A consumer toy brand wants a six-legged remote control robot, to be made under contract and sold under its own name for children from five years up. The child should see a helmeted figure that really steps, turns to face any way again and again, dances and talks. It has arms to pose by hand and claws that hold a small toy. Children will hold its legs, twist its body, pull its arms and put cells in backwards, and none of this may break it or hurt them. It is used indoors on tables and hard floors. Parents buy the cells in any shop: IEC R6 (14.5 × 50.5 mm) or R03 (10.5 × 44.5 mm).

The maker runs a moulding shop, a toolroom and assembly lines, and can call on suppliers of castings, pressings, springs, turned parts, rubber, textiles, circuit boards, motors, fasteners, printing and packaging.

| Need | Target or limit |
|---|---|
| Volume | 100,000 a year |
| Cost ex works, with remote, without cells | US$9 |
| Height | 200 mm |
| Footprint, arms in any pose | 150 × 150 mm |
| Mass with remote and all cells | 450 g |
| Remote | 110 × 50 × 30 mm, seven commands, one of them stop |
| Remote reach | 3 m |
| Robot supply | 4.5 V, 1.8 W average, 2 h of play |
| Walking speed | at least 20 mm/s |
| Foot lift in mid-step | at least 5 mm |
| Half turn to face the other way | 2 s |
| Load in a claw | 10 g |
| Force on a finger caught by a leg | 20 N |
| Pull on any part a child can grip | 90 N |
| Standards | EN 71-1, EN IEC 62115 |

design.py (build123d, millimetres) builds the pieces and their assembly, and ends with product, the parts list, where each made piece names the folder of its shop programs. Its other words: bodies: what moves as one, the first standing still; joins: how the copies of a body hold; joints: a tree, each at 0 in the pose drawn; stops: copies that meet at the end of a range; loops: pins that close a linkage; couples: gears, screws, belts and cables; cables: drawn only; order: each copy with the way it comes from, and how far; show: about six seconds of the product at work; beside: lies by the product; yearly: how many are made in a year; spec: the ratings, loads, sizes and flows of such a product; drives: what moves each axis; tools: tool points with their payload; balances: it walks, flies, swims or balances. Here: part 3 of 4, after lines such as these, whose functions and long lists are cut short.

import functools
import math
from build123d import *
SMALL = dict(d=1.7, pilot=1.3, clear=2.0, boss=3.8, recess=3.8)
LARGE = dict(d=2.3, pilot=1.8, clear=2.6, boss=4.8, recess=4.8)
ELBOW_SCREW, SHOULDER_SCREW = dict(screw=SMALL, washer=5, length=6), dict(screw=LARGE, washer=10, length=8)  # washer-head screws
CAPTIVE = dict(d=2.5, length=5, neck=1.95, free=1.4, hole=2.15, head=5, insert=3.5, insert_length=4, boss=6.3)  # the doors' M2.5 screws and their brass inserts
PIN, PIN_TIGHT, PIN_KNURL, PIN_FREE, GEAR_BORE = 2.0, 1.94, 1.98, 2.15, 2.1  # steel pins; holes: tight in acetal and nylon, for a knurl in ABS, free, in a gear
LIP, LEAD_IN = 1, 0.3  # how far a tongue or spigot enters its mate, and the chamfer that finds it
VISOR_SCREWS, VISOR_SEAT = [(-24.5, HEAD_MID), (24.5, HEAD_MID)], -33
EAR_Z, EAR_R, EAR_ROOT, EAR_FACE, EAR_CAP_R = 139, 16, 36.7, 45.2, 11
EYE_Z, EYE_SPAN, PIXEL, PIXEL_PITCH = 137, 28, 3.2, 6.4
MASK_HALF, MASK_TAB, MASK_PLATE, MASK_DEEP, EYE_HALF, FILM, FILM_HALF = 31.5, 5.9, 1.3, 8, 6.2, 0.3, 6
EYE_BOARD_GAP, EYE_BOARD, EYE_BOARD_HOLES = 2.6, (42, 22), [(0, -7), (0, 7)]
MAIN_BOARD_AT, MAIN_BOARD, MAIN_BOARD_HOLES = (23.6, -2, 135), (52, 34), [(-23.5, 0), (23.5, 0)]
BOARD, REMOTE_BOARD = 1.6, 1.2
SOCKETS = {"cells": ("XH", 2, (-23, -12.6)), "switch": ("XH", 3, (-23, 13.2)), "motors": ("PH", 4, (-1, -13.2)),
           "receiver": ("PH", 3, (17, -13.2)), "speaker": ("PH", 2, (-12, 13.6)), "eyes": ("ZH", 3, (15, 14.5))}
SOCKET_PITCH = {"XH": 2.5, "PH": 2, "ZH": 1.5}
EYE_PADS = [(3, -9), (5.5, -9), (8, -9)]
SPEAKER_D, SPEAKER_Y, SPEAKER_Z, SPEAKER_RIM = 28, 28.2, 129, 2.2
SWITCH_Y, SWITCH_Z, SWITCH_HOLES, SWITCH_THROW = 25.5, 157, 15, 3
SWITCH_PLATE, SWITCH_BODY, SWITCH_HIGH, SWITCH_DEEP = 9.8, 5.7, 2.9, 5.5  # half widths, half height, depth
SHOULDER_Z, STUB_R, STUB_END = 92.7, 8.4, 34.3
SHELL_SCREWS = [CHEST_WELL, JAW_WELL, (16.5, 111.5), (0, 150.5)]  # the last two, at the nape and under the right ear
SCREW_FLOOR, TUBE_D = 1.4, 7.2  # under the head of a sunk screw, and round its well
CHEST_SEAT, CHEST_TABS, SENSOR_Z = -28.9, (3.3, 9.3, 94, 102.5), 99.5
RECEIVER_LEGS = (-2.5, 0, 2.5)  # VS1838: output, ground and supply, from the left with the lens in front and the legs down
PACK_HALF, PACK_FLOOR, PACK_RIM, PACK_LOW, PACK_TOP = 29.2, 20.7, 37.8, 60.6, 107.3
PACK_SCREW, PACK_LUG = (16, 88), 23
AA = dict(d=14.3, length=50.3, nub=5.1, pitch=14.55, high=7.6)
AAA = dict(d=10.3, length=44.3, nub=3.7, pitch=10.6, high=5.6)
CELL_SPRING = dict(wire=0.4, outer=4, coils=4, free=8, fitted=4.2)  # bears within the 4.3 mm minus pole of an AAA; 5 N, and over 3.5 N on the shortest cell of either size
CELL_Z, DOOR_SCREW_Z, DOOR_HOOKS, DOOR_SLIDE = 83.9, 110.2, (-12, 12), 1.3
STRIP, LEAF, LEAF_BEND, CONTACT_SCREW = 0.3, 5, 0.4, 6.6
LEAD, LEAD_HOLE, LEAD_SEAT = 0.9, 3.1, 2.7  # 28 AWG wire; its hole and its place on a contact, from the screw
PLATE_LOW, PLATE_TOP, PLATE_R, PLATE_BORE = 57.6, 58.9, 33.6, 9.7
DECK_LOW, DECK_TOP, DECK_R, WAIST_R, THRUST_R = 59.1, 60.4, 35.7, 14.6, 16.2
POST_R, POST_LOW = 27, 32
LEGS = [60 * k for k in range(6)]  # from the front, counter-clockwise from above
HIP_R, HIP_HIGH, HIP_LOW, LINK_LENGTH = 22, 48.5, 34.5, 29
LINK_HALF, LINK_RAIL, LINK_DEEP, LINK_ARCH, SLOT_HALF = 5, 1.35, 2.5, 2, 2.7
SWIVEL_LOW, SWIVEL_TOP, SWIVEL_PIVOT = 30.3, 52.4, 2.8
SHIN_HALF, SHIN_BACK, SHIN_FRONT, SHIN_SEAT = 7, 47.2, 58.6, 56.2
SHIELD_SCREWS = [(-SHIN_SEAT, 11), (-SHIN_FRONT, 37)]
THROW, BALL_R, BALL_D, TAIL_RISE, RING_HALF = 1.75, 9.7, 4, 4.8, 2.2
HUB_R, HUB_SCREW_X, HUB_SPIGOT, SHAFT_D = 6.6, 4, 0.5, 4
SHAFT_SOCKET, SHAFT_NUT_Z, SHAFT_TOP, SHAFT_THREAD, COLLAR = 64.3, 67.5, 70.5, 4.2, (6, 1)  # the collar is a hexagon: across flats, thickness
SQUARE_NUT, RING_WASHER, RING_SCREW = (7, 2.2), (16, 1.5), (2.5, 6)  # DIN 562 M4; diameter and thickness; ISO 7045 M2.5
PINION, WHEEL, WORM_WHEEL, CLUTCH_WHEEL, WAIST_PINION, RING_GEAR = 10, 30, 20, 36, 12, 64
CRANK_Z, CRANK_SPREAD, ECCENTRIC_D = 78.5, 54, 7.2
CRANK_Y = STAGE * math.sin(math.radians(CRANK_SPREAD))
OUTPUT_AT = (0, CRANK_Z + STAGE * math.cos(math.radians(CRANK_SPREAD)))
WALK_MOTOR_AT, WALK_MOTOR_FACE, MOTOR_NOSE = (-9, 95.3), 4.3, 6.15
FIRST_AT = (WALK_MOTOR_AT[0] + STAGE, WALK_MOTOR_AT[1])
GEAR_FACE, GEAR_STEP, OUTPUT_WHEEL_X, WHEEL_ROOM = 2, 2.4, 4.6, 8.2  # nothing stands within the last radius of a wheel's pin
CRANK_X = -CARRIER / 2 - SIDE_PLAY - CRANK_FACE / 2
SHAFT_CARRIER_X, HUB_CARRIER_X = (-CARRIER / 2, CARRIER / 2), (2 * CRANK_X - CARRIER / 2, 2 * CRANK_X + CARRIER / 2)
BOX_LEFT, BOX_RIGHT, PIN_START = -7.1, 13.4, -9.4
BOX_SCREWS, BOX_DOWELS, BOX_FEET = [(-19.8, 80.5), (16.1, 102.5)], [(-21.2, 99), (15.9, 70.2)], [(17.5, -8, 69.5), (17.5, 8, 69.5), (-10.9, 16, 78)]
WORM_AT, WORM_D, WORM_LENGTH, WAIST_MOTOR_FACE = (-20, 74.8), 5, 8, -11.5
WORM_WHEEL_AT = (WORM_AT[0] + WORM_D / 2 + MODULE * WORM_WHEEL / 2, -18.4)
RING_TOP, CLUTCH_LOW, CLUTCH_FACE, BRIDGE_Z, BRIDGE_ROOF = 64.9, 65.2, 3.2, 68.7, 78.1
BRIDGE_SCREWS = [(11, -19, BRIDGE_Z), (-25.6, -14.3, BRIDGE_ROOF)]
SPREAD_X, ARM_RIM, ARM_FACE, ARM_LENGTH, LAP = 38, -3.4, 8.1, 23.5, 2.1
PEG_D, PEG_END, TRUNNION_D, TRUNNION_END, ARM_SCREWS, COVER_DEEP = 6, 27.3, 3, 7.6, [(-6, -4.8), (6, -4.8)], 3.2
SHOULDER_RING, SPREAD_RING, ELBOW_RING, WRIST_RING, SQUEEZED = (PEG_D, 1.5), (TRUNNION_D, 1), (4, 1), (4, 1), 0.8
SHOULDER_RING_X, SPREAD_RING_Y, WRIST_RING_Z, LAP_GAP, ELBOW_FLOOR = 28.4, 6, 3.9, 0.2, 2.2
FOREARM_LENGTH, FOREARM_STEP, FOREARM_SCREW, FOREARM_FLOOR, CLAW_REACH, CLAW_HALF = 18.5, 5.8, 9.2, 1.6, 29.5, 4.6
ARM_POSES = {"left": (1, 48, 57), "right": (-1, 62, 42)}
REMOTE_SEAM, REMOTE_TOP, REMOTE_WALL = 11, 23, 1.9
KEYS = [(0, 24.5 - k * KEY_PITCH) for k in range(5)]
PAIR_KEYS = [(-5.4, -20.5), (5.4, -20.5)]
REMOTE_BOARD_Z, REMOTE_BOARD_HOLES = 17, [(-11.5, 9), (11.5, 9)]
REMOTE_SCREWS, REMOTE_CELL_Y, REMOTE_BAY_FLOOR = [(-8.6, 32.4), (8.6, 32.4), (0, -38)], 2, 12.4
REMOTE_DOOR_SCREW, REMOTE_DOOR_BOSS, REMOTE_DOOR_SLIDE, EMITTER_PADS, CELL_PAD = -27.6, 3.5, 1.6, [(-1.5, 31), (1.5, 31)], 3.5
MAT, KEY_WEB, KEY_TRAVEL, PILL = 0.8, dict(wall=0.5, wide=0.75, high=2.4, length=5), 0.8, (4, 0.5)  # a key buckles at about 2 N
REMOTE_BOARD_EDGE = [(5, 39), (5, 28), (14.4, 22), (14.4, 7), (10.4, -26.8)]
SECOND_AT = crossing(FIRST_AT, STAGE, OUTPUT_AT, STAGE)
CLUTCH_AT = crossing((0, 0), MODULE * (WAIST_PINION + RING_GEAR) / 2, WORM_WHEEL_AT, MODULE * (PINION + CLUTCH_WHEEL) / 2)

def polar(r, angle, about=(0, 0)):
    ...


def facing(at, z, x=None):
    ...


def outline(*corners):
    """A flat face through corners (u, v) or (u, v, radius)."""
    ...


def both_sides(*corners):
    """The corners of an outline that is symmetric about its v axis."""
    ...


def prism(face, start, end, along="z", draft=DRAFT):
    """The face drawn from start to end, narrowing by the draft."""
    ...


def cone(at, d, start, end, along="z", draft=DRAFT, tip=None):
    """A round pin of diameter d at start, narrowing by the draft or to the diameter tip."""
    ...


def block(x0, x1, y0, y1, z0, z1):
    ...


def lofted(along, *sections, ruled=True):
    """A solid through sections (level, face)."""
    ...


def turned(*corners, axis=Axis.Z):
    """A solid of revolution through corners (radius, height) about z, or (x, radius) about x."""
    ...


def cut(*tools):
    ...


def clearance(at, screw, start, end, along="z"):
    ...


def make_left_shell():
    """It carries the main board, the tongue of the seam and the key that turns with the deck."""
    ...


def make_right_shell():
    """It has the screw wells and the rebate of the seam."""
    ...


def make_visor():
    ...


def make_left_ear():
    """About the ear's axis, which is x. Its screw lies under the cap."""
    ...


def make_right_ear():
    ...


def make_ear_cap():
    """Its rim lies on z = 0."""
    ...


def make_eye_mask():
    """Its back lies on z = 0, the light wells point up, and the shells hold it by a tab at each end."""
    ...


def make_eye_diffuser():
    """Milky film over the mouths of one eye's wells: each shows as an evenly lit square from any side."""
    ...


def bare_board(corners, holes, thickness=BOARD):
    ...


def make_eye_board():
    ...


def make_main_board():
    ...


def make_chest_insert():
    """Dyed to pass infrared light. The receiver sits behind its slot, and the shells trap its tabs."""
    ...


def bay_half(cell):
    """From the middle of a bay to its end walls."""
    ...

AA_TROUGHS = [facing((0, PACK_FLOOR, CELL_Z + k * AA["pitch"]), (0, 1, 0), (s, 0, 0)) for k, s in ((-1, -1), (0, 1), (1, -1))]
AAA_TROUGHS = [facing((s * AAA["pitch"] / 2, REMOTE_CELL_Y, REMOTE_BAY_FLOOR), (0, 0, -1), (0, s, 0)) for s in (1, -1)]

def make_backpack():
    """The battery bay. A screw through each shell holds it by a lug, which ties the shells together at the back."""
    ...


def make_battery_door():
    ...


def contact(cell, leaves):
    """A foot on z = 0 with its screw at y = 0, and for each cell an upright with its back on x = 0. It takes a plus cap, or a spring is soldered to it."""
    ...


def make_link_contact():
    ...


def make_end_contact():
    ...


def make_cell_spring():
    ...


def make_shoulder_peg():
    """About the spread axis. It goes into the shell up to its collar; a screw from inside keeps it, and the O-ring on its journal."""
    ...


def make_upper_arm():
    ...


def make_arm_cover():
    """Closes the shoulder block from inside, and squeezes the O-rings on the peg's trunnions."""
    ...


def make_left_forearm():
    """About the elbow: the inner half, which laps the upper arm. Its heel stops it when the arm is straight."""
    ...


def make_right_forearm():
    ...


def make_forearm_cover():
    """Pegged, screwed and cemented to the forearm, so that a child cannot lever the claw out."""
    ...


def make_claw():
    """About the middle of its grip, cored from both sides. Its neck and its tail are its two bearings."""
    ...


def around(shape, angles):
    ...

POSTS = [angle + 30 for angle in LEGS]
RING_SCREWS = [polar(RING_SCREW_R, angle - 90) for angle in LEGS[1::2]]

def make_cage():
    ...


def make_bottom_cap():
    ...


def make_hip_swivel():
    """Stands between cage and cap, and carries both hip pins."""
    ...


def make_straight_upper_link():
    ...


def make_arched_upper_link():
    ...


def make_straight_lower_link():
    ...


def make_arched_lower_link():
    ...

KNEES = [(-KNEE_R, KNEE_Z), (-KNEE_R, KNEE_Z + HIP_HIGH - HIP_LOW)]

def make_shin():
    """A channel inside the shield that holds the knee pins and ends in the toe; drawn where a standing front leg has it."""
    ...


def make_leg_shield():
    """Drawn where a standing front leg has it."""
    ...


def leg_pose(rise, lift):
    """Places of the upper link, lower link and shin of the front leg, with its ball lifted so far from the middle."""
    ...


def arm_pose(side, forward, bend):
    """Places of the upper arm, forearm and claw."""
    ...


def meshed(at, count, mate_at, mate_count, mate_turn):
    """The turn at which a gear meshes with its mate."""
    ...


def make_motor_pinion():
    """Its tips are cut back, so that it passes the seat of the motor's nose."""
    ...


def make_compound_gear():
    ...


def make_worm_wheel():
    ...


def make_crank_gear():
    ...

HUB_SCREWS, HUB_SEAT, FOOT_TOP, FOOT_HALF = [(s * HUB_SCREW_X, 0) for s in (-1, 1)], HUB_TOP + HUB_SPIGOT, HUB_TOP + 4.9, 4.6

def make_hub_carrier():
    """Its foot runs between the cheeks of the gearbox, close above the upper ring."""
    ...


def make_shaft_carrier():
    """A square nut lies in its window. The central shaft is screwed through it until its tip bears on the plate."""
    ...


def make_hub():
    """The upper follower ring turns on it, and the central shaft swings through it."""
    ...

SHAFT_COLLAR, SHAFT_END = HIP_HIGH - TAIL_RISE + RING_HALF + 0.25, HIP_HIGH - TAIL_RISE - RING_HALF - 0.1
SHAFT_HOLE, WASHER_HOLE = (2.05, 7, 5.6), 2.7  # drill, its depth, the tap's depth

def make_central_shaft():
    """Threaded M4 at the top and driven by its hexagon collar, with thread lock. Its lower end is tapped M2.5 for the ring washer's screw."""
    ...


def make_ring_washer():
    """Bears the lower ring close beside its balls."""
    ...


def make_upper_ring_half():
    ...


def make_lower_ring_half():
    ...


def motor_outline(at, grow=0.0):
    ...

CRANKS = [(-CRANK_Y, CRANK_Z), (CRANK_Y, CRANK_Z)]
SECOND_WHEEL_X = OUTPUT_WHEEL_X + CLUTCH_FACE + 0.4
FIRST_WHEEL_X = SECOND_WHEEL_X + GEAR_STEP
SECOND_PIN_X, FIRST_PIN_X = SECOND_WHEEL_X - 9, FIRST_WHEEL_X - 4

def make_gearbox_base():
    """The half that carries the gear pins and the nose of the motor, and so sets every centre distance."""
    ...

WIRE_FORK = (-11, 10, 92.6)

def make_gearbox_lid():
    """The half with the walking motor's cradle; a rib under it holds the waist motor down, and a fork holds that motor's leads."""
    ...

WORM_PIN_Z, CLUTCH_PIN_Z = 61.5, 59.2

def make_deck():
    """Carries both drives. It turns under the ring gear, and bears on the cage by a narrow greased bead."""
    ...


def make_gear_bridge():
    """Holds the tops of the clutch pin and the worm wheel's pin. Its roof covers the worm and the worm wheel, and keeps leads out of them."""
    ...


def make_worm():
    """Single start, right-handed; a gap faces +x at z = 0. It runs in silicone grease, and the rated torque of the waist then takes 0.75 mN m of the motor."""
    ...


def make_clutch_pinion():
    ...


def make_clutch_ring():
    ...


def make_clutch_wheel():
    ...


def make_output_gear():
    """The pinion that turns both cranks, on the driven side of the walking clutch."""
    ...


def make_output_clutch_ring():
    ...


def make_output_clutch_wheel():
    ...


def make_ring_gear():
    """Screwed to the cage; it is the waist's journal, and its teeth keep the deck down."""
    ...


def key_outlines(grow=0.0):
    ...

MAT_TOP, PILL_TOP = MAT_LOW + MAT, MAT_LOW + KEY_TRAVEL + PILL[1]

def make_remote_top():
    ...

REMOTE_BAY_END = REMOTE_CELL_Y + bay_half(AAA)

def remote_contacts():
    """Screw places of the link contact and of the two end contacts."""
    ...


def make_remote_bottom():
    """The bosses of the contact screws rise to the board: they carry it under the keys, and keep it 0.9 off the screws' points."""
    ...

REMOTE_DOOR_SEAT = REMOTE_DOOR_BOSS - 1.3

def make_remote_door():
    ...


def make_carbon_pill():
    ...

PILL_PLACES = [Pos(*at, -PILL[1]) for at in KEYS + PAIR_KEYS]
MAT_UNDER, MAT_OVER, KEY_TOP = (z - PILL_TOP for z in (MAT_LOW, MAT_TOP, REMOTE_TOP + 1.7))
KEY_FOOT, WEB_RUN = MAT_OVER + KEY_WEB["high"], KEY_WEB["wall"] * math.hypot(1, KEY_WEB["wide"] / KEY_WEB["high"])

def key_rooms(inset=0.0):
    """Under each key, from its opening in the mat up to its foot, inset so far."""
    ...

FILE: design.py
def make_keypad():
    """Each of the seven keys is moulded over a carbon pill that bridges two pads of the board. It stands on two webs, and air passes between them;
    a closed skirt that buckled as lightly would be too thin to mould"""
    with BuildPart() as keypad:
        add(prism(outline(*both_sides((8.8, 29.6, 1), (8.8, -13.3), (11.2, -14.8), (11.2, -24), (8, -26.8))), MAT_UNDER, MAT_OVER, draft=0))
        for skirt, key, crown, room, (x, y) in zip(*map(key_outlines, (KEY_WEB["wide"], 0, -0.6)), key_rooms(WEB_RUN), KEYS + PAIR_KEYS):
            add(lofted("z", (KEY_FOOT, key), (KEY_TOP - 0.6, key), (KEY_TOP, crown)))
            add(lofted("z", (MAT_OVER, skirt), (KEY_FOOT, key)) & block(-20, 20, y - KEY_WEB["length"] / 2, y + KEY_WEB["length"] / 2, MAT_UNDER, KEY_FOOT))
            cut(room)
            add(cone((x, y), PILL[0] + 0.4, KEY_FOOT, 0, tip=PILL[0]))
    return keypad.part

def make_remote_board():
    return bare_board(both_sides(*REMOTE_BOARD_EDGE), REMOTE_BOARD_HOLES, REMOTE_BOARD)


def make_remote_link_contact():
    return contact(AAA, (-1, 1))


def make_remote_end_contact():
    return contact(AAA, (1,))


# Bought parts

def tapping_screw(screw, length):
    d = screw["d"]
    with BuildPart() as part:
        add(turned((0, -length), (0.1 * d, -length), (d / 2, 0.8 * d - length), (d / 2, 0), (0.95 * d, 0), (0.95 * d, 0.48 * d), (0.64 * d, 0.83 * d), (0, 0.83 * d)))
        cut(*around(block(-0.5 * d, 0.5 * d, -0.1 * d, 0.1 * d, 0.39 * d, d), (0, 90)))
    return part.part


def washer_head_screw(screw, washer, length):
    with BuildPart() as part:
        add([tapping_screw(screw, length), cone((0, 0), washer, 0, 0.3 * screw["d"], draft=0)])
    return part.part


def pan_head_screw(d, length):
    with BuildPart() as part:
        add(turned((0, -length), (0.38 * d, -length), (d / 2, 0.12 * d - length), (d / 2, 0), (d, 0), (d, 0.38 * d), (0.58 * d, 0.84 * d), (0, 0.84 * d)))
        cut(*around(block(-0.5 * d, 0.5 * d, -0.1 * d, 0.1 * d, 0.39 * d, d), (0, 90)))
    return part.part


def make_door_screw():
    """Its neck turns freely in the door, and its thread keeps it there."""
    neck, free = CAPTIVE["neck"] / 2, CAPTIVE["free"]
    with BuildPart() as screw:
        add(pan_head_screw(CAPTIVE["d"], CAPTIVE["length"]))
        cut(turned((neck, 0), (2, 0), (2, -free), (neck, -free)))
    return screw.part


def make_door_insert():
    with BuildPart() as insert:
        add(cone((0, 0), CAPTIVE["insert"], 0, -CAPTIVE["insert_length"], draft=0))
        Hole(CAPTIVE["d"] / 2)
    return insert.part


def o_ring(ring):
    bore, cord = ring
    return Solid.make_torus((bore + cord) / 2, cord / 2)


def dowel(length):
    r = PIN / 2
    return turned((0, 0), (r - 0.2, 0), (r, 0.2), (r, length - 0.2), (r - 0.2, length), (0, length))


def make_shaft_nut():
    flats, thick = SQUARE_NUT
    with BuildPart() as nut:
        add(block(-flats / 2, flats / 2, -flats / 2, flats / 2, 0, thick))
        Hole(SHAFT_D / 2)
    return nut.part


def make_motor():
    with BuildPart() as motor:
        add([prism(motor_outline((0, 0)), 0, -25, draft=0), cone((0, 0), 10, -25, -27, draft=0), cone((0, 0), MOTOR_NOSE, 0, 1.6, draft=0)])
        add([block(s * 6.4, s * 6.8, -1, 1, -25, -27.4) for s in (-1, 1)])  # terminals
        cut(cone((0, 0), PIN + 0.06, 1.6, -26, draft=0))
    return motor.part


def make_motor_shaft():
    with BuildPart() as shaft:
        add(cone((0, 0), PIN, -25.95, 9.5, draft=0))
    return shaft.part


def dry_cell(cell):
    r, end = cell["d"] / 2, cell["length"]
    return turned((0, 0), (r - 0.4, 0), (r, 0.5), (r, end - 1.7), (r - 0.4, end - 1.2), (cell["nub"] / 2, end - 1.2), (cell["nub"] / 2, end), (0, end))


def make_speaker():
    with BuildPart() as speaker:
        r = SPEAKER_D / 2
        add(turned((0, -0.9), (r - 2, -0.4), (r - 1.5, 0), (r, 0), (r, -SPEAKER_RIM), (r - 1.5, -SPEAKER_RIM), (7, -3.4), (7, -5.2), (0, -5.2)))
    return speaker.part


def make_switch():
    with BuildPart() as switch:
        add([block(-half, half, -SWITCH_HIGH, SWITCH_HIGH, 0, -deep) for half, deep in ((SWITCH_PLATE, 0.5), (SWITCH_BODY, SWITCH_DEEP))])
        add([block(x - 0.3, x + 0.3, -0.7, 0.7, -SWITCH_DEEP, -8) for x in (-3, 0, 3)])  # terminals
        cut(*(clearance((s * SWITCH_HOLES / 2, 0), SMALL, 0, -0.5) for s in (-1, 1)))
        cut(block(-1.5 - SWITCH_THROW / 2, 1.5 + SWITCH_THROW / 2, -1.55, 1.55, 0, -1), block(-4.6, 4.6, -2.25, 2.25, -0.55, -3.05))
    return switch.part


def make_switch_knob():
    with BuildPart() as knob:
        add([block(-1.5, 1.5, -1.5, 1.5, -1, 9.5), block(-3, 3, -2.2, 2.2, -0.6, -3)])
    return knob.part


def make_receiver():
    with BuildPart() as receiver:
        add([block(-2.9, 2.9, -3.5, 3.5, 0, -3), turned((0, 0), (2, 0), (2, 2, 1.5), (0, 2))])
        add([block(x - 0.25, x + 0.25, -3.5, -7, -1.3, -1.7) for x in RECEIVER_LEGS])
    return receiver.part


def make_emitter():
    with BuildPart() as emitter:
        add(turned((0, 0), (1.9, 0), (1.9, 1), (1.5, 1), (1.5, 5.16, 1.4), (0, 5.16)))
        add([block(s, s * 1.5, -0.25, 0.25, 0, -4) for s in (-1, 1)])
    return emitter.part



def across(x, at, turn=0):
    """On an axis along x."""
    return facing((x, *at), (1, 0, 0), (0, 1, 0)) * Rot(0, 0, turn)


def point(place, *at):
    return [round(v, 4) for v in (place * Pos(*at)).position]


def way(place, *along):
    return [round(v, 6) for v in (place * Pos(*along)).position - place.position]


UP, DOWN, FRONT, BACK, LEFT, RIGHT = [0, 0, 1], [0, 0, -1], [0, -1, 0], [0, 1, 0], [1, 0, 0], [-1, 0, 0]  # the robot's own left and right
HUB_PLACE, SHAFT_PLACE = Pos(0, 0, -THROW), Pos(0, 0, THROW)
UPPER_RING, LOWER_RING = HUB_PLACE * Pos(0, 0, HIP_HIGH + TAIL_RISE), SHAFT_PLACE * Pos(0, 0, HIP_HIGH - TAIL_RISE) * Rot(0, 0, 180)
UPPER_LINKS, LOWER_LINKS, SHINS = zip(*([Rot(0, 0, angle) * place for place in (leg_pose(-TAIL_RISE, THROW) if angle % 120 else leg_pose(TAIL_RISE, -THROW))] for angle in LEGS))
UPPER_ARMS, FOREARMS, CLAWS = zip(*(arm_pose(*pose) for pose in ARM_POSES.values()))

CRANK_TURN = 90
OUTPUT_TURN = meshed(OUTPUT_AT, PINION, CRANKS[0], WHEEL, CRANK_TURN)
SECOND_TURN = meshed(SECOND_AT, PINION, OUTPUT_AT, WHEEL, OUTPUT_TURN)
FIRST_TURN = meshed(FIRST_AT, PINION, SECOND_AT, WHEEL, SECOND_TURN)
PINION_TURN = meshed(WALK_MOTOR_AT, PINION, FIRST_AT, WHEEL, FIRST_TURN)
CLUTCH_TURN = meshed(CLUTCH_AT, WAIST_PINION, (0, 0), RING_GEAR, 0)
WORM_WHEEL_TURN = meshed(WORM_WHEEL_AT, PINION, CLUTCH_AT, CLUTCH_WHEEL, CLUTCH_TURN)
WALK_MOTOR = across(WALK_MOTOR_FACE, WALK_MOTOR_AT)
WAIST_MOTOR = facing((WORM_AT[0], WAIST_MOTOR_FACE, WORM_AT[1]), FRONT, UP)
WORM = facing((WORM_AT[0], WORM_WHEEL_AT[1], WORM_AT[1]), FRONT, LEFT) * Rot(0, 0, -WORM_WHEEL_TURN * WORM_WHEEL)
CLUTCH, OUTPUT = Pos(*CLUTCH_AT, CLUTCH_LOW) * Rot(0, 0, CLUTCH_TURN), across(OUTPUT_WHEEL_X, OUTPUT_AT, OUTPUT_TURN)

MASK = facing((0, VISOR_SEAT + MASK_PLATE, EYE_Z), FRONT, LEFT)
EYE_BOARD_PLACE = MASK * Pos(0, 0, -EYE_BOARD_GAP - BOARD)
MAIN_BOARD_PLACE = facing(MAIN_BOARD_AT, RIGHT, FRONT)
SPEAKER = facing((0, SPEAKER_Y, SPEAKER_Z), BACK, LEFT)
SWITCH = facing((0, SWITCH_Y, SWITCH_Z), BACK, LEFT)
RECEIVER = facing((0, CHEST_SEAT, SENSOR_Z), FRONT, RIGHT)
END_CONTACTS, LINK_CONTACTS = ([facing((s * bay_half(AA), PACK_FLOOR, CELL_Z + t * s * AA["pitch"] / 2), BACK, (s, 0, 0)) for s in (1, -1)] for t in (-1, 1))
REMOTE = Pos(103, 25, 0) * Rot(0, 0, -5)
REMOTE_LINK = REMOTE * facing((0, REMOTE_CELL_Y - bay_half(AAA), REMOTE_BAY_FLOOR), DOWN, FRONT)
REMOTE_ENDS = [REMOTE * facing((x, REMOTE_BAY_END, REMOTE_BAY_FLOOR), DOWN, BACK) for x, _ in remote_contacts()[1:]]
REMOTE_BOARD_PLACE, KEYPAD = (REMOTE * Pos(0, 0, z) for z in (REMOTE_BOARD_Z, PILL_TOP))
EMITTER = REMOTE * facing((0, 42.4, REMOTE_SEAM), BACK, LEFT)
ON_CONTACT, ON_SPRING = Pos(-CONTACT_SCREW, 0, STRIP), Pos(0, 0, CELL_SPRING["fitted"])
AA_SPRINGS = [place * facing((STRIP - bay_half(AA), 0, AA["high"]), LEFT) for place in AA_TROUGHS]
AAA_SPRINGS = [REMOTE * place * facing((STRIP - bay_half(AAA), 0, AAA["high"]), LEFT) for place in AAA_TROUGHS]

if __name__ == "__main__":
    small, large, longer, short = tapping_screw(SMALL, 5), tapping_screw(LARGE, 6), tapping_screw(LARGE, 8), tapping_screw(SMALL, 4)
    elbow_screw, shoulder_screw, door_screw, door_insert = washer_head_screw(**ELBOW_SCREW), washer_head_screw(**SHOULDER_SCREW), make_door_screw(), make_door_insert()
    pin_10, pin_14, pin_16, diffuser, cell_spring, pill = dowel(10), dowel(14), dowel(16), make_eye_diffuser(), make_cell_spring(), make_carbon_pill()
    swivel, shin, shield = make_hip_swivel(), make_shin(), make_leg_shield()
    straight_upper, arched_upper, straight_lower, arched_lower = make_straight_upper_link(), make_arched_upper_link(), make_straight_lower_link(), make_arched_lower_link()
    upper_ring, lower_ring, crank, compound, motor, motor_shaft = make_upper_ring_half(), make_lower_ring_half(), make_crank_gear(), make_compound_gear(), make_motor(), make_motor_shaft()
    peg, upper_arm, arm_cover, forearm_cover, claw = make_shoulder_peg(), make_upper_arm(), make_arm_cover(), make_forearm_cover(), make_claw()
    ear_cap, link_contact, end_contact, remote_end, aa, aaa = make_ear_cap(), make_link_contact(), make_end_contact(), make_remote_end_contact(), dry_cell(AA), dry_cell(AAA)
    assembly = Compound(children=[
        make_cage(),  # Cage-1
        make_bottom_cap(),  # Bottom cap-1
        *[facing((*polar(POST_R, angle - 90), POST_LOW - SCREW_FLOOR), DOWN) * large for angle in POSTS],  # Cap screw
        make_ring_gear(),  # Ring gear-1
        *[facing((*at, PLATE_LOW), DOWN) * small for at in RING_SCREWS],  # Ring gear screw
        *[Rot(0, 0, angle) * Pos(0, -HIP_R, 0) * swivel for angle in LEGS],  # Hip swivel
        *[Rot(0, 0, angle) * across(-LINK_HALF, (-HIP_R, z)) * pin_10 for angle in LEGS for z in (HIP_LOW, HIP_HIGH)],  # Hip pin
        *[place * straight_upper for place in UPPER_LINKS[::2]],  # Straight upper link
        *[place * arched_upper for place in UPPER_LINKS[1::2]],  # Arched upper link
        *[place * arched_lower for place in LOWER_LINKS[::2]],  # Arched lower link
        *[place * straight_lower for place in LOWER_LINKS[1::2]],  # Straight lower link
        *[place * shin for place in SHINS],  # Shin
        *[place * across(-SHIN_HALF, at) * pin_14 for place in SHINS for at in KNEES],  # Knee pin
        *[place * shield for place in SHINS],  # Leg shield
        *[place * facing((0, y + 1.3, z), BACK) * small for place in SHINS for y, z in SHIELD_SCREWS],  # Shield screw
        *[UPPER_RING * Rot(0, flip, 0) * upper_ring for flip in (0, 180)],  # Upper ring half
        *[LOWER_RING * Rot(0, flip, 0) * lower_ring for flip in (0, 180)],  # Lower ring half
        HUB_PLACE * make_hub_carrier(),  # Hub carrier-1
        HUB_PLACE * make_hub(),  # Hub-1
        *[HUB_PLACE * facing((*at, HUB_SEAT - 1.3), DOWN) * small for at in HUB_SCREWS],  # Hub screw
        SHAFT_PLACE * make_shaft_carrier(),  # Shaft carrier-1
        SHAFT_PLACE * make_central_shaft(),  # Central shaft-1
        SHAFT_PLACE * Pos(0, 0, SHAFT_NUT_Z) * make_shaft_nut(),  # Shaft nut-1
        SHAFT_PLACE * Pos(0, 0, SHAFT_END - RING_WASHER[1]) * make_ring_washer(),  # Ring washer-1
        SHAFT_PLACE * facing((0, 0, SHAFT_END - RING_WASHER[1]), DOWN) * pan_head_screw(*RING_SCREW),  # Washer screw-1
        make_deck(),  # Deck-1
        make_gearbox_base(),  # Gearbox base-1
        make_gearbox_lid(),  # Gearbox lid-1
        *[across(-1.3, at) * Rot(180, 0, 0) * small for at in BOX_SCREWS],  # Gearbox screw
        *[Pos(x, y, z + 1.3) * small for x, y, z in BOX_FEET],  # Foot screw
        *[across(PIN_START, at) * pin_16 for at in CRANKS],  # Crank pin
        across(PIN_START, OUTPUT_AT) * dowel(20),  # Gear pin-1
        across(SECOND_PIN_X, SECOND_AT) * pin_14,  # Second gear pin-1
        across(FIRST_PIN_X, FIRST_AT) * pin_10,  # First gear pin-1
        *[across(CRANK_X, at, CRANK_TURN) * crank for at in CRANKS],  # Crank gear
        OUTPUT * make_output_gear(),  # Output gear-1
        OUTPUT * make_output_clutch_ring(),  # Output clutch ring-1
        OUTPUT * make_output_clutch_wheel(),  # Output clutch wheel-1
        across(FIRST_WHEEL_X, FIRST_AT, FIRST_TURN) * compound,  # Compound gear-1
        across(SECOND_WHEEL_X, SECOND_AT, SECOND_TURN) * compound,  # Compound gear-2
        across(FIRST_WHEEL_X - 0.5, WALK_MOTOR_AT, PINION_TURN) * make_motor_pinion(),  # Motor pinion-1
        *[place * motor for place in (WALK_MOTOR, WAIST_MOTOR)],  # Motor
        *[place * motor_shaft for place in (WALK_MOTOR, WAIST_MOTOR)],  # Motor shaft
        WORM * make_worm(),  # Worm-1
        Pos(*WORM_WHEEL_AT, WORM_AT[1] - GEAR_FACE / 2) * Rot(0, 0, WORM_WHEEL_TURN) * make_worm_wheel(),  # Worm wheel-1
        Pos(*WORM_WHEEL_AT, WORM_PIN_Z) * pin_16,  # Worm wheel pin-1
        CLUTCH * make_clutch_pinion(),  # Clutch pinion-1
        CLUTCH * make_clutch_ring(),  # Clutch ring-1
        CLUTCH * make_clutch_wheel(),  # Clutch wheel-1
        Pos(*CLUTCH_AT, CLUTCH_PIN_Z) * dowel(12),  # Clutch pin-1
        make_gear_bridge(),  # Gear bridge-1
        *[Pos(x, y, z + 1.3) * small for x, y, z in BRIDGE_SCREWS],  # Bridge screw
        make_left_shell(),  # Left shell-1
        make_right_shell(),  # Right shell-1
        *[facing((-LIP - SCREW_FLOOR, *at), RIGHT) * longer for at in SHELL_SCREWS],  # Shell screw
        make_backpack(),  # Backpack-1
        *[facing((s * (PACK_LUG + 0.1 + SCREW_FLOOR), *PACK_SCREW), (s, 0, 0)) * large for s in (1, -1)],  # Backpack screw
        make_chest_insert(),  # Chest insert-1
        RECEIVER * make_receiver(),  # Infrared receiver-1
        *[place * link_contact for place in LINK_CONTACTS],  # Link contact
        *[place * end_contact for place in END_CONTACTS],  # End contact
        *[place * ON_CONTACT * short for place in (*LINK_CONTACTS, *END_CONTACTS, REMOTE_LINK, *REMOTE_ENDS)],  # Contact screw
        *[place * cell_spring for place in AA_SPRINGS + AAA_SPRINGS],  # Cell spring
        *[place * ON_SPRING * aa for place in AA_SPRINGS],  # AA cell
        make_battery_door(),  # Battery door-1
        facing((0, PACK_RIM + 1.3, DOOR_SCREW_Z), BACK) * door_screw,  # Door screw-1
        facing((0, PACK_RIM, DOOR_SCREW_Z), BACK) * door_insert,  # Door insert-1
        make_visor(),  # Visor-1
        MASK * make_eye_mask(),  # Eye mask-1
        *[MASK * Pos(s * EYE_SPAN / 2, 0, MASK_DEEP) * diffuser for s in (-1, 1)],  # Eye diffuser
        *[facing((x, VISOR_SEAT + MASK_PLATE, z), BACK) * longer for x, z in VISOR_SCREWS],  # Visor screw
        EYE_BOARD_PLACE * make_eye_board(),  # Eye board-1
        *[EYE_BOARD_PLACE * facing((*at, 0), DOWN) * small for at in EYE_BOARD_HOLES],  # Eye board screw
        MAIN_BOARD_PLACE * make_main_board(),  # Main board-1
        *[MAIN_BOARD_PLACE * Pos(*at, BOARD) * small for at in MAIN_BOARD_HOLES],  # Main board screw
        SPEAKER * make_speaker(),  # Speaker-1
        SWITCH * make_switch(),  # Power switch-1
        SWITCH * Pos(SWITCH_THROW / 2, 0, 0) * make_switch_knob(),  # Switch knob-1
        Pos(0, 0, EAR_Z) * make_left_ear(),  # Left ear-1
        Pos(0, 0, EAR_Z) * make_right_ear(),  # Right ear-1
        *[facing((s * (EAR_ROOT + SCREW_FLOOR), 0, EAR_Z), (s, 0, 0)) * large for s in (1, -1)],  # Ear screw
        *[facing((s * (EAR_FACE - 0.9), 0, EAR_Z), (s, 0, 0), (0, 0, s)) * Rot(0, 0, 180) * ear_cap for s in (1, -1)],  # Ear cap
        *[place * peg for place in UPPER_ARMS],  # Shoulder peg
        *[place * facing((PEG_END - SPREAD_X, 0, 0), RIGHT) * shoulder_screw for place in UPPER_ARMS],  # Shoulder screw
        *[place * upper_arm for place in UPPER_ARMS],  # Upper arm
        *[place * arm_cover for place in UPPER_ARMS],  # Arm cover
        *[place * facing((-SCREW_FLOOR, *at), RIGHT) * small for place in UPPER_ARMS for at in ARM_SCREWS],  # Arm screw
        FOREARMS[0] * make_left_forearm(),  # Left forearm-1
        FOREARMS[1] * make_right_forearm(),  # Right forearm-1
        *[place * forearm_cover for place in FOREARMS],  # Forearm cover
        *[place * facing((LAP - FOREARM_FLOOR, 0, -FOREARM_SCREW), RIGHT) * small for place in FOREARMS],  # Forearm screw
        *[place * facing((LAP - ELBOW_FLOOR, 0, 0), RIGHT) * elbow_screw for place in FOREARMS],  # Elbow screw
        *[place * facing((SHOULDER_RING_X - SPREAD_X, 0, 0), LEFT) * o_ring(SHOULDER_RING) for place in UPPER_ARMS],  # Shoulder O-ring
        *[place * facing((0, s * SPREAD_RING_Y, 0), BACK) * o_ring(SPREAD_RING) for place in UPPER_ARMS for s in (-1, 1)],  # Spread O-ring
        *[place * facing((LAP + LAP_GAP - SQUEEZED * ELBOW_RING[1] / 2, 0, 0), LEFT) * o_ring(ELBOW_RING) for place in FOREARMS],  # Elbow O-ring
        *[place * Pos(LAP, 0, WRIST_RING_Z - FOREARM_LENGTH) * o_ring(WRIST_RING) for place in FOREARMS],  # Wrist O-ring
        *[place * claw for place in CLAWS],  # Claw
        REMOTE * make_remote_bottom(),  # Remote bottom-1
        REMOTE * make_remote_top(),  # Remote top-1
        *[REMOTE * facing((*at, REMOTE_SEAM - SCREW_FLOOR), DOWN) * large for at in REMOTE_SCREWS],  # Remote screw
        KEYPAD * make_keypad(),  # Keypad-1
        *[KEYPAD * place * pill for place in PILL_PLACES],  # Carbon pill
        REMOTE_BOARD_PLACE * make_remote_board(),  # Remote board-1
        *[REMOTE_BOARD_PLACE * facing((*at, 0), DOWN) * short for at in REMOTE_BOARD_HOLES],  # Remote board screw
        EMITTER * make_emitter(),  # Infrared emitter-1
        REMOTE_LINK * make_remote_link_contact(),  # Remote link contact-1
        *[place * remote_end for place in REMOTE_ENDS],  # Remote end contact
        *[place * ON_SPRING * aaa for place in AAA_SPRINGS],  # AAA cell
        REMOTE * make_remote_door(),  # Remote door-1
        REMOTE * facing((0, REMOTE_DOOR_SCREW, REMOTE_DOOR_SEAT), DOWN) * door_screw,  # Door screw-2
        REMOTE * facing((0, REMOTE_DOOR_SCREW, REMOTE_DOOR_BOSS), DOWN) * door_insert,  # Door insert-2
    ])


def made(material, finish, *names, **more):
    return {name: {"folder": name.lower().replace(" ", "_"), "material": material, "finish": finish, **more} for name in names}


def bought(what, *names, **more):
    return {name: {"bought": what, **more} for name in names}


def thread(male, d, pitch, start, end):
    return {"male": male, "d": d, "pitch": pitch, "from": [0, 0, start], "to": [0, 0, end]}


WHITE, BLUE, BLACK, NATURAL = "#f2f3f5 plastic", "#2a45b0 plastic", "#141416 plastic", "#ece8dc plastic"
STEEL, PLATED = {"finish": "steel", "material": "steel C45"}, {"finish": "zinc steel", "material": "cold-heading steel C10C"}
MOTOR = "130 brushed DC motor 4.5 V 9000 rpm 1 mN m with knurled shaft and 100 nF suppression capacitor"
SLIDE_SWITCH = "panel slide switch 1P2T with ears at 15 mm 6 V 1.5 A"
PIECES = {
    **made("ABS", WHITE, "Left shell", "Right shell", "Backpack", "Ear cap", "Battery door", "Leg shield", "Remote top", "Remote bottom", "Remote door"),
    **made("ABS", BLUE, "Left ear", "Right ear", "Upper arm", "Arm cover", "Left forearm", "Right forearm", "Forearm cover", "Cage"),
    **made("ABS", BLACK, "Eye mask", "Claw", "Bottom cap", "Shin", "Straight lower link", "Arched lower link", "Gearbox base", "Gearbox lid", "Gear bridge"),
    **made("PC", "#0f2878 plastic", "Visor"),
    **made("PC", BLUE, "Chest insert"),
    **made("acetal (POM)", WHITE, "Shoulder peg"),
    **made("acetal (POM)", BLACK, "Deck", "Hip swivel", "Straight upper link", "Arched upper link", "Upper ring half", "Lower ring half"),
    **made("acetal (POM)", NATURAL, "Motor pinion", "Compound gear", "Output gear", "Output clutch ring", "Output clutch wheel", "Crank gear", "Worm wheel", "Clutch pinion", "Clutch ring", "Clutch wheel", "Ring gear"),
    **made("PA6", BLACK, "Hub", "Worm"),
    **made("PA6-GF30", BLACK, "Hub carrier", "Shaft carrier"),
    **made("silicone", "#38383a plastic", "Keypad"),
    **made("PET", WHITE, "Eye diffuser"),
    **made("cold-heading steel C10C", "zinc steel", "Central shaft",
           threads=[thread(True, SHAFT_D, 0.7, SHAFT_TOP, SHAFT_TOP - SHAFT_THREAD), thread(False, RING_SCREW[0], 0.45, SHAFT_END, SHAFT_END + SHAFT_HOLE[2])]),
    **made("mild steel S235", "zinc steel", "Ring washer"),
    **made("steel DC01", "nickel", "Link contact", "End contact", "Remote link contact", "Remote end contact"),
    **made("spring steel", "nickel", "Cell spring"),
    **made("FR4", "green", "Main board", "Eye board", "Remote board"),
    **bought("TAPPING 1.7x4", "Contact screw", "Remote board screw"),
    **bought("TAPPING 1.7x5", "Ring gear screw", "Shield screw", "Hub screw", "Gearbox screw", "Foot screw", "Bridge screw", "Eye board screw", "Main board screw", "Arm screw", "Forearm screw"),
    **bought("TAPPING 2.3x6", "Cap screw", "Remote screw", "Backpack screw", "Ear screw"),
    **bought("TAPPING 2.3x8", "Shell screw", "Visor screw"),
    **{name: {"bought": f"washer-head tapping screw {screw['d']}x{length}", "threads": [thread(True, screw["d"], -round(0.43 * screw["d"], 1), 0, -length)], **PLATED}
       for name, (screw, _, length) in (("Elbow screw", ELBOW_SCREW.values()), ("Shoulder screw", SHOULDER_SCREW.values()))},
    **bought("captive pan head screw M2.5x5", "Door screw", threads=[thread(True, CAPTIVE["d"], 0.45, -CAPTIVE["free"], -CAPTIVE["length"])], **PLATED),
    **bought("INSERT M2.5x4", "Door insert"),
    **bought("ISO7045 M2.5x6", "Washer screw"),
    **bought("square thin nut DIN 562 M4", "Shaft nut", threads=[thread(False, SHAFT_D, 0.7, 0, SQUARE_NUT[1])], **PLATED),
    **{f"{name} O-ring": {"bought": "ORING {}x{}".format(*ring)} for name, ring in (("Shoulder", SHOULDER_RING), ("Spread", SPREAD_RING), ("Elbow", ELBOW_RING), ("Wrist", WRIST_RING))},
    **bought("centre-knurled pin 2x10 with plain ends", "Hip pin", **STEEL),
    **bought("knurled pin 2x10", "First gear pin", **STEEL),
    **bought("knurled pin 2x12", "Clutch pin", **STEEL),
    **bought("knurled pin 2x14", "Knee pin", "Second gear pin", **STEEL),
    **bought("knurled pin 2x16", "Crank pin", "Worm wheel pin", **STEEL),
    **bought("knurled pin 2x20", "Gear pin", **STEEL),
    **bought("conductive carbon pill 4x0.5 for keypads", "Carbon pill", finish=BLACK, material="silicone"),
    **bought("CELL AA", "AA cell", grams=23),
    **bought("CELL AAA", "AAA cell", grams=11.5),
    **bought(MOTOR, "Motor", finish="zinc steel", material="steel DC01", grams=16),
    **bought(MOTOR, "Motor shaft", grams=0.9, **STEEL),
    **bought("speaker 28 mm 32 ohm 0.25 W", "Speaker", finish="zinc steel", material="steel DC01", grams=5),
    **bought(SLIDE_SWITCH, "Power switch", finish="zinc steel", material="steel DC01", grams=1),
    **bought(SLIDE_SWITCH, "Switch knob", finish=BLACK, material="acetal (POM)", grams=0.2),
    **bought("infrared receiver module 38 kHz VS1838 2.7 to 5.5 V", "Infrared receiver", finish=BLACK, material="PC", grams=0.4),
    **bought("LED 3", "Infrared emitter", finish="clear"),
}

def copies(name, count):
    return [f"{name}-{k + 1}" for k in range(count)]


def each(*names, copy=1):
    return [f"{name}-{copy}" for name in names]


def hinge(name, on, at, axis, **more):
    return {"name": name, "type": "hinge", "on": on, "moves": name, "at": list(at), "axis": axis, **more}


def geared(follows, drive, ratio, follower, driver):
    return {"follows": follows, "drive": drive, "ratio": ratio, "between": [follower, driver]}


def put(names, side=None, travel=30):
    names = [names] if isinstance(names, str) else names
    return {"put": names, "from": side, "travel": travel} if side else {"put": names}


def group(name, *steps):
    return {"group": name, "steps": list(steps)}


FACE = [*each("Visor", "Eye mask", "Eye board"), *(c for name in ("Eye diffuser", "Visor screw", "Eye board screw") for c in copies(name, 2))]
GEAR_PINS, DECK_PINS = [*copies("Crank pin", 2), *each("Gear pin", "Second gear pin", "First gear pin")], each("Worm wheel pin", "Clutch pin")
BAY, BAY_SCREWS = ["End contact-1", "Link contact-2", "Link contact-1", "End contact-2"], copies("Contact screw", 4)
REMOTE_BAY, REMOTE_BAY_SCREWS = ["Remote link contact-1", "Remote end contact-2", "Remote end contact-1"], copies("Contact screw", 7)[4:]
SPRUNG = list(zip(copies("Cell spring", 5), BAY[:-1] + REMOTE_BAY[:-1]))  # the last contact of each bay takes only a plus cap
BODIES = {
    "cage": ["Cage-1", "Bottom cap-1", "Ring gear-1", *copies("Cap screw", 6), *copies("Ring gear screw", 3)],
    "waist": [*each("Deck", "Gearbox base", "Gearbox lid", "Gear bridge", "Left shell", "Right shell", "Backpack", "Chest insert", "Infrared receiver", "Battery door", "Door screw", "Door insert",
                    "Left ear", "Right ear", "Main board", "Speaker", "Power switch"), *GEAR_PINS, *DECK_PINS, *BAY, *BAY_SCREWS, *FACE, *copies("Shell screw", 4),
              *(c for name in ("Motor", "Gearbox screw", "Bridge screw", "Backpack screw", "Main board screw", "Ear screw", "Ear cap") for c in copies(name, 2)),
              *(c for name in ("Foot screw", "Cell spring", "AA cell") for c in copies(name, 3))],
    "walk": ["Crank gear-1"], "rear crank": ["Crank gear-2"], "second gear": ["Compound gear-2"], "first gear": ["Compound gear-1"],
    "walk rotor": ["Motor shaft-1", "Motor pinion-1"], "waist rotor": ["Motor shaft-2", "Worm-1"], "worm wheel": ["Worm wheel-1"],
    "output gear": each("Output gear", "Output clutch ring", "Output clutch wheel"), "clutch": each("Clutch pinion", "Clutch ring", "Clutch wheel"),
    "hub carrier": ["Hub carrier-1", "Hub-1", *copies("Hub screw", 2)], "shaft carrier": each("Shaft carrier", "Shaft nut", "Central shaft", "Ring washer", "Washer screw"),
    "upper ring": copies("Upper ring half", 2), "lower ring": copies("Lower ring half", 2), "switch": ["Switch knob-1"],
}
CARRIERS = {"hub carrier": (sum(HUB_CARRIER_X) / 2, CRANK_Z - THROW), "shaft carrier": (sum(SHAFT_CARRIER_X) / 2, CRANK_Z + THROW)}
JOINTS = [
    hinge("waist", "cage", (0, 0, DECK_TOP), UP),
    hinge("walk", "waist", (CRANK_X, *CRANKS[0]), LEFT),
    hinge("rear crank", "waist", (CRANK_X, *CRANKS[1]), LEFT),
    hinge("output gear", "waist", (OUTPUT_WHEEL_X, *OUTPUT_AT), LEFT),
    hinge("second gear", "waist", (SECOND_WHEEL_X, *SECOND_AT), LEFT),
    hinge("first gear", "waist", (FIRST_WHEEL_X, *FIRST_AT), LEFT),
    hinge("walk rotor", "waist", point(WALK_MOTOR, 0, 0, 0), LEFT),
    hinge("clutch", "waist", point(CLUTCH, 0, 0, 0), UP),
    hinge("worm wheel", "waist", (*WORM_WHEEL_AT, WORM_AT[1]), UP),
    hinge("waist rotor", "waist", point(WAIST_MOTOR, 0, 0, 0), FRONT),
    *(hinge(name, "walk", (x, -CRANK_Y, z), LEFT) for name, (x, z) in CARRIERS.items()),
    hinge("upper ring", "hub carrier", point(UPPER_RING, 0, 0, 0), UP),
    hinge("lower ring", "shaft carrier", point(LOWER_RING, 0, 0, 0), UP),
    {"name": "switch", "type": "slide", "on": "waist", "moves": "switch", "at": point(SWITCH, 0, 0, 0), "axis": LEFT, "range": [-SWITCH_THROW, 0], "holds_by": ["Power switch-1", "Switch knob-1"]},
]
LOOPS = [{"between": [name, "rear crank"], "at": [x, CRANK_Y, z], "axis": LEFT} for name, (x, z) in CARRIERS.items()]
COUPLES = [
    geared("output gear", "walk", -WHEEL / PINION, "Output gear-1", "Crank gear-1"),
    geared("rear crank", "output gear", -PINION / WHEEL, "Crank gear-2", "Output gear-1"),
    geared("second gear", "output gear", -WHEEL / PINION, "Compound gear-2", "Output clutch wheel-1"),
    geared("first gear", "second gear", -WHEEL / PINION, "Compound gear-1", "Compound gear-2"),
    geared("walk rotor", "first gear", -WHEEL / PINION, "Motor pinion-1", "Compound gear-1"),
    geared("clutch", "waist", RING_GEAR / WAIST_PINION, "Clutch pinion-1", "Ring gear-1"),
    geared("worm wheel", "clutch", -CLUTCH_WHEEL / PINION, "Worm wheel-1", "Clutch wheel-1"),
    geared("waist rotor", "worm wheel", -WORM_WHEEL, "Worm-1", "Worm wheel-1"),
]
PRESSED = [*((pin, "Gearbox base-1") for pin in GEAR_PINS), *((pin, "Deck-1") for pin in DECK_PINS), ("Motor pinion-1", "Motor shaft-1"), ("Worm-1", "Motor shaft-2"),
           ("Door insert-1", "Backpack-1"), ("Door insert-2", "Remote bottom-1"), BODIES["upper ring"], BODIES["lower ring"]]  # the pegs of the rings only keep their halves together until hub and washer are on
GLUED = [("Ear cap-1", "Left ear-1"), ("Ear cap-2", "Right ear-1"), ("Infrared receiver-1", "Chest insert-1"), ("Infrared emitter-1", "Remote top-1"),
         *((film, "Eye mask-1") for film in copies("Eye diffuser", 2)), ("Forearm cover-1", "Left forearm-1"), ("Forearm cover-2", "Right forearm-1")]
STOPS, LIMB_STEPS = [], []

for k, angle in enumerate(LEGS):
    n, spot, across_leg = k + 1, Rot(0, 0, angle), way(Rot(0, 0, angle), 1, 0, 0)
    upper, lower, ring, rise = ("Arched upper link", "Straight lower link", "lower ring", -TAIL_RISE) if k % 2 else ("Straight upper link", "Arched lower link", "upper ring", TAIL_RISE)
    upper, lower = each(upper, lower, copy=k // 2 + 1)
    hip_pins, knee_pins, shield_screws = (copies(name, 2 * n)[-2:] for name in ("Hip pin", "Knee pin", "Shield screw"))
    swing, lift, knee, top = (f"{name} {n}" for name in ("hip swing", "hip lift", "lower knee", "upper knee"))
    BODIES |= {swing: [f"Hip swivel-{n}", *hip_pins], lift: [lower], knee: [*each("Shin", "Leg shield", copy=n), *shield_screws, *knee_pins], top: [upper]}
    JOINTS += [hinge(swing, "cage", point(spot, 0, -HIP_R, SWIVEL_TOP), UP), hinge(lift, swing, point(spot, 0, -HIP_R, HIP_LOW), across_leg),
               hinge(knee, lift, point(SHINS[k], 0, *KNEES[0]), across_leg), hinge(top, knee, point(SHINS[k], 0, *KNEES[1]), across_leg)]
    LOOPS += [{"between": [top, swing], "type": "slot", "at": point(spot, 0, -HIP_R, HIP_HIGH), "axis": across_leg, "along": way(UPPER_LINKS[k], 0, 1, 0)},
              *({"between": [top, ring], "at": point(UPPER_LINKS[k], x, HIP_R - BALL_R, rise), **({"axis": across_leg} if x else {"type": "ball"})}
                for x in ((0,) if angle % 180 else (-1, 1)))]  # the first tail of each ring bears on a cheek at either side
    PRESSED += [*((pin, f"Hip swivel-{n}") for pin in hip_pins), *((pin, f"Shin-{n}") for pin in knee_pins)]
    outward, inward = way(SHINS[k], 0, -1, 0), way(SHINS[k], 0, 1, 0)
    LIMB_STEPS.append(group(f"leg {n}", put(f"Shin-{n}"), put([upper, lower], inward), put(knee_pins, across_leg, 20), put(f"Leg shield-{n}", outward), put(shield_screws[0], inward, 60),
                            {"put": shield_screws[1:], "path": [way(SHINS[k], 0, 17, 0), way(SHINS[k], 40, 0, 0)]},  # the loose links swing clear of the driver
                            put(f"Hip swivel-{n}", UP, 40), put(hip_pins, across_leg, 16)))

SPREAD, ELBOW = 21, 100.7  # where an arm meets the torso, and itself
SHOULDER_FROM, SHOULDER_TO = 41.5, 307.5  # forward of plumb; the peg has no stop, and a straight arm swings over the head from leg to leg
for k, (side, (sign, forward, bend)) in enumerate(ARM_POSES.items()):
    n, upper, fore, forearm = k + 1, UPPER_ARMS[k], FOREARMS[k], f"{side.title()} forearm-1"
    shoulder, spread, elbow, wrist = (f"{side} {name}" for name in ("shoulder", "spread", "elbow", "wrist"))
    peg, upper_arm, cover, forearm_cover, claw = each("Shoulder peg", "Upper arm", "Arm cover", "Forearm cover", "Claw", copy=n)
    arm_screws, inward, shell = copies("Arm screw", 2 * n)[-2:], [-sign, 0, 0], f"{side.title()} shell-1"
    (shoulder_ring, elbow_ring, wrist_ring), spread_rings = each("Shoulder O-ring", "Elbow O-ring", "Wrist O-ring", copy=n), copies("Spread O-ring", 2 * n)[-2:]
    BODIES |= {shoulder: [peg, f"Shoulder screw-{n}", shoulder_ring, *spread_rings], spread: [upper_arm, cover, *arm_screws, f"Elbow screw-{n}"],
               elbow: [forearm, forearm_cover, f"Forearm screw-{n}", elbow_ring], wrist: [claw, wrist_ring]}
    JOINTS += [hinge(shoulder, "waist", (sign * STUB_END, 0, SHOULDER_Z), RIGHT, range=[SHOULDER_FROM - forward, SHOULDER_TO - forward], after={spread: 20, elbow: 1 - bend}, holds_by=[shell, shoulder_ring]),
               hinge(spread, shoulder, point(upper, 0, 0, 0), way(upper, 0, -1, 0), range=[0, SPREAD], holds_by=[cover, spread_rings[0]]),
               hinge(elbow, spread, point(fore, LAP, 0, 0), RIGHT, range=[-bend, ELBOW - bend], after={shoulder: 56 - forward}, holds_by=[upper_arm, elbow_ring]),
               hinge(wrist, elbow, point(fore, LAP, 0, -FOREARM_LENGTH), way(fore, 0, 0, -1), holds_by=[forearm_cover, wrist_ring])]
    STOPS += [{"joint": elbow, "at": at, "between": [forearm, upper_arm]} for at in (-bend, ELBOW - bend)]
    LIMB_STEPS += [group(f"{side} claw", put(claw), put(wrist_ring, way(fore, 0, 0, 1), 6)),
                   group(f"{side} arm", put(peg), *(put(ring, way(upper, 0, s, 0), 6) for ring, s in zip(spread_rings, (-1, 1))),
                         {"put": [cover], "path": [way(upper, -2.2, 0, 0), way(upper, 0, 0, -20)]}, put(upper_arm, [sign, 0, 0]), put(arm_screws, inward, 12),
                         put(elbow_ring, inward, 8), put(forearm, inward), put(f"Elbow screw-{n}", inward, 12),
                         put(f"@{side} claw", [sign, 0, 0]), put(forearm_cover, [sign, 0, 0]), put(f"Forearm screw-{n}", inward, 12)),
                   group(f"{side} side", put(shell), put(f"@{side} arm", [sign, 0, 0]), put(shoulder_ring, inward), put(f"Shoulder screw-{n}", inward, 40))]

ORDER = [
    *LIMB_STEPS,
    *(group(f"{name} motor", put(each("Motor", "Motor shaft", copy=n)), put(gear, side, 15)) for name, n, gear, side in (("walk", 1, "Motor pinion-1", LEFT), ("waist", 2, "Worm-1", FRONT))),
    group("shaft carrier", put("Shaft carrier-1"), put("Shaft nut-1", RIGHT, 12)),
    group("gearbox", put("Gearbox base-1"), *(put(names, RIGHT, 45) for names in (GEAR_PINS, *copies("Compound gear", 2), *each("Output clutch wheel", "Output clutch ring", "Output gear"), "@shaft carrier",
                                                                                   copies("Crank gear", 2), "Hub carrier-1", "@walk motor", "Gearbox lid-1", copies("Gearbox screw", 2)))),
    *(group(f"sprung contact {k + 1}", put(strip), put(spring, way(place, 0, 0, 1), 10)) for k, ((spring, strip), place) in enumerate(zip(SPRUNG, AA_SPRINGS + AAA_SPRINGS))),
    group("backpack", put("Backpack-1"), *(put(names, BACK) for names in ("Door insert-1", *(f"@sprung contact {n}" for n in (1, 2, 3)), BAY[-1], BAY_SCREWS))),
    group("chest", put("Chest insert-1"), put("Infrared receiver-1", BACK, 10)),
    group("mask", put("Eye mask-1"), put(copies("Eye diffuser", 2), FRONT, 10)),
    group("face", put("Visor-1"), *(put(names, BACK, 40) for names in ("@mask", copies("Visor screw", 2), "Eye board-1", copies("Eye board screw", 2)))),
    group("body", put("@left side"), *(put(names, RIGHT, 70) for names in ("Main board-1", copies("Main board screw", 2), "Speaker-1", ["Power switch-1", "Switch knob-1"], "@face", "@chest"))),
    group("keypad", put(copies("Carbon pill", 7)), put("Keypad-1", UP, 10)),
    group("remote bottom", put("Remote bottom-1"), *(put(names, DOWN) for names in ("Door insert-2", "@sprung contact 4", "@sprung contact 5", REMOTE_BAY[-1], REMOTE_BAY_SCREWS))),
    group("remote", put("Remote top-1"), *(put(names, DOWN) for names in ("@keypad", "Remote board-1", copies("Remote board screw", 2), "Infrared emitter-1", "@remote bottom",
                                                                          copies("Remote screw", 3), *copies("AAA cell", 2))),
          {"put": ["Remote door-1"], "path": [[0, 0, -0.01], way(REMOTE, 0, 0.05 - REMOTE_DOOR_SLIDE, 0), [0, 0, -20]]}, put("Door screw-2", DOWN)),
    put("Cage-1"), put("Deck-1", UP), put("Ring gear-1", UP), put(copies("Ring gear screw", 3), DOWN, 40),
    *(put(names, UP, 60) for names in (DECK_PINS, "Clutch pinion-1", "Clutch ring-1", "Clutch wheel-1", "Worm wheel-1", "@waist motor", "Gear bridge-1", copies("Bridge screw", 2),
                                       "@gearbox", copies("Foot screw", 3))),
    put("@body", LEFT, 80), put("@backpack", BACK, 40), put("Backpack screw-1", LEFT),  # the leads are plugged in and tied from the open right side
    put("@right side", RIGHT, 60), put([*copies("Shell screw", 4), "Backpack screw-2"], RIGHT, 60),
    *(put(name, side, 20) for n, (ear, side) in enumerate((("Left ear-1", LEFT), ("Right ear-1", RIGHT))) for name in (ear, *each("Ear screw", "Ear cap", copy=n + 1))),
    *(put(names, DOWN, 70) for names in ("Upper ring half-1", "@leg 1", "@leg 3", "@leg 5", "Upper ring half-2", "Hub-1", copies("Hub screw", 2),
                                         "Central shaft-1", "Lower ring half-1", "@leg 2", "@leg 4", "@leg 6", "Lower ring half-2", "Ring washer-1", "Washer screw-1")),
    put("Bottom cap-1", DOWN, 40), put(copies("Cap screw", 6), DOWN, 40),
    *(put(cell, BACK) for cell in copies("AA cell", 3)), {"put": ["Battery door-1"], "path": [[0, 0, DOOR_SLIDE], [0, 40, 0]]}, put("Door screw-1", BACK, 15),
    put("@remote", UP),
]


def lead(colour, body, *points):
    """A wire through points; at each it runs along the line between that point's neighbours."""
    points = [Vector(p) for p in points]
    ways = [(b - a).normalized() for a, b in zip([points[0], *points], [*points[1:], points[-1]])]
    return {"d": LEAD, "finish": f"{colour} plastic", "through": [[body, [round(v, 3) for v in p], [round(v, 3) for v in w]] for p, w in zip(points, ways)]}


def plug(socket, pin):
    """The end of a wire: its way into a socket of the main board."""
    series, _, (x, y) = SOCKETS[socket]
    return [point(MAIN_BOARD_PLACE, x + SOCKET_PITCH[series] * pin, y, BOARD + height) for height in (10, 0)]


def up_to(socket, pin):
    """From the neck to a socket at the board's lower edge."""
    end = plug(socket, pin)
    return [(end[0][0] - 4.5, end[0][1], end[0][2] - 2.2), *end]


def through_fork(pin):
    x, y, z = WIRE_FORK
    return [(x + 0.6 - 1.2 * pin, y, z + rise) for rise in (-2, 2)]


PLUS, MINUS = (point(place, -CONTACT_SCREW - LEAD_SEAT, 0, 0) for place in END_CONTACTS[::-1])
LEADS = [
    lead("red", "waist", PLUS, (PLUS[0], 17.5, PLUS[2] + 0.3), (-16.5, 13.5, 95), (-13, 12, 104), (-7, 11, 111), (-1, 14.5, 118), *up_to("cells", 0)),
    lead("black", "waist", MINUS, (MINUS[0], 17.5, MINUS[2]), (18, 13, 80), (17, 11, 90), (16, 10.5, 103), (10, 10.5, 110), (5, 13.5, 116.5), *up_to("cells", 1)),
    lead("blue", "waist", (-22.9, -15.6, 95.6), (-23.2, -13, 99.5), (-22.7, -9, 104.6), (-17, -5.5, 108.5), (-3, -4, 115), *up_to("motors", 2)),
    lead("white", "waist", (-22.9, -2.4, 95.6), (-23.3, -3.4, 100), (-22.5, -5, 105), (-17, -6.9, 109.8), (-3, -6, 115), *up_to("motors", 3)),
    lead("orange", "waist", (-19, 15.6, 68.2), (-16, 16.4, 69.3), (-14.4, 16.6, 73), (-14.2, 15.5, 82), (-11.2, 11.4, 87.5), *through_fork(0), (-10, 7, 104), (-4, 1, 114), *up_to("motors", 0)),
    lead("grey", "waist", (-20, 15.6, 81.6), (-18.7, 15, 83.9), (-13.2, 11.2, 87.8), *through_fork(1), (-11.2, 6, 104), (-5, -1, 114), *up_to("motors", 1)),
    *(lead(colour, "waist", point(RECEIVER, leg, -6.6, -1.5), (-leg, -24.5, 107.4), (1 - leg, -20.3, 109.5 + pin / 2), (6 - 2 * pin, -19 - pin, 116), *up_to("receiver", pin))
      for pin, (colour, leg) in enumerate(zip(("yellow", "black", "red"), RECEIVER_LEGS))),
    *(lead("red", "waist", (3 * pin, 17.8, SWITCH_Z), (2 * pin + 1.5, 15.8 - 4 * pin, SWITCH_Z - 2.5), (1.5 * pin + 4, 16.5 - 4.5 * pin, 150 - pin / 2), *plug("switch", 2 * pin)) for pin in (0, 1)),
    *(lead("white", "waist", (6 * pin - 3, 25.3, SPEAKER_Z + 9), (5 * pin - 2, 21, SPEAKER_Z + 10.5), (2 * pin + 3, 12.5 - 2 * pin, 144.5), *plug("speaker", pin)) for pin in (0, 1)),
    *(lead(colour, "waist", *(point(EYE_BOARD_PLACE, EYE_PADS[pin][0], EYE_PADS[pin][1] + rise, z) for rise, z in ((0, 0), (1.5, -5))), (3 + 2 * pin, -17 - 1.5 * pin, 137), (6 + pin, -17 - 1.5 * pin, 146), *plug("eyes", pin))
      for pin, colour in enumerate(("green", "yellow", "black"))),
    *(lead(colour, "cage", point(REMOTE, x, y - LEAD_SEAT, REMOTE_BAY_FLOOR), point(REMOTE, x, y - CELL_PAD, REMOTE_BOARD_Z)) for colour, (x, y) in zip(("red", "black"), remote_contacts()[1:])),
    *(lead("white", "cage", *(point(REMOTE, x * 0.85, *at) for at in ((38.4, REMOTE_SEAM), (36, REMOTE_SEAM), (y + 0.8, 13))), point(REMOTE, x, y, REMOTE_BOARD_Z)) for x, y in EMITTER_PADS),
]
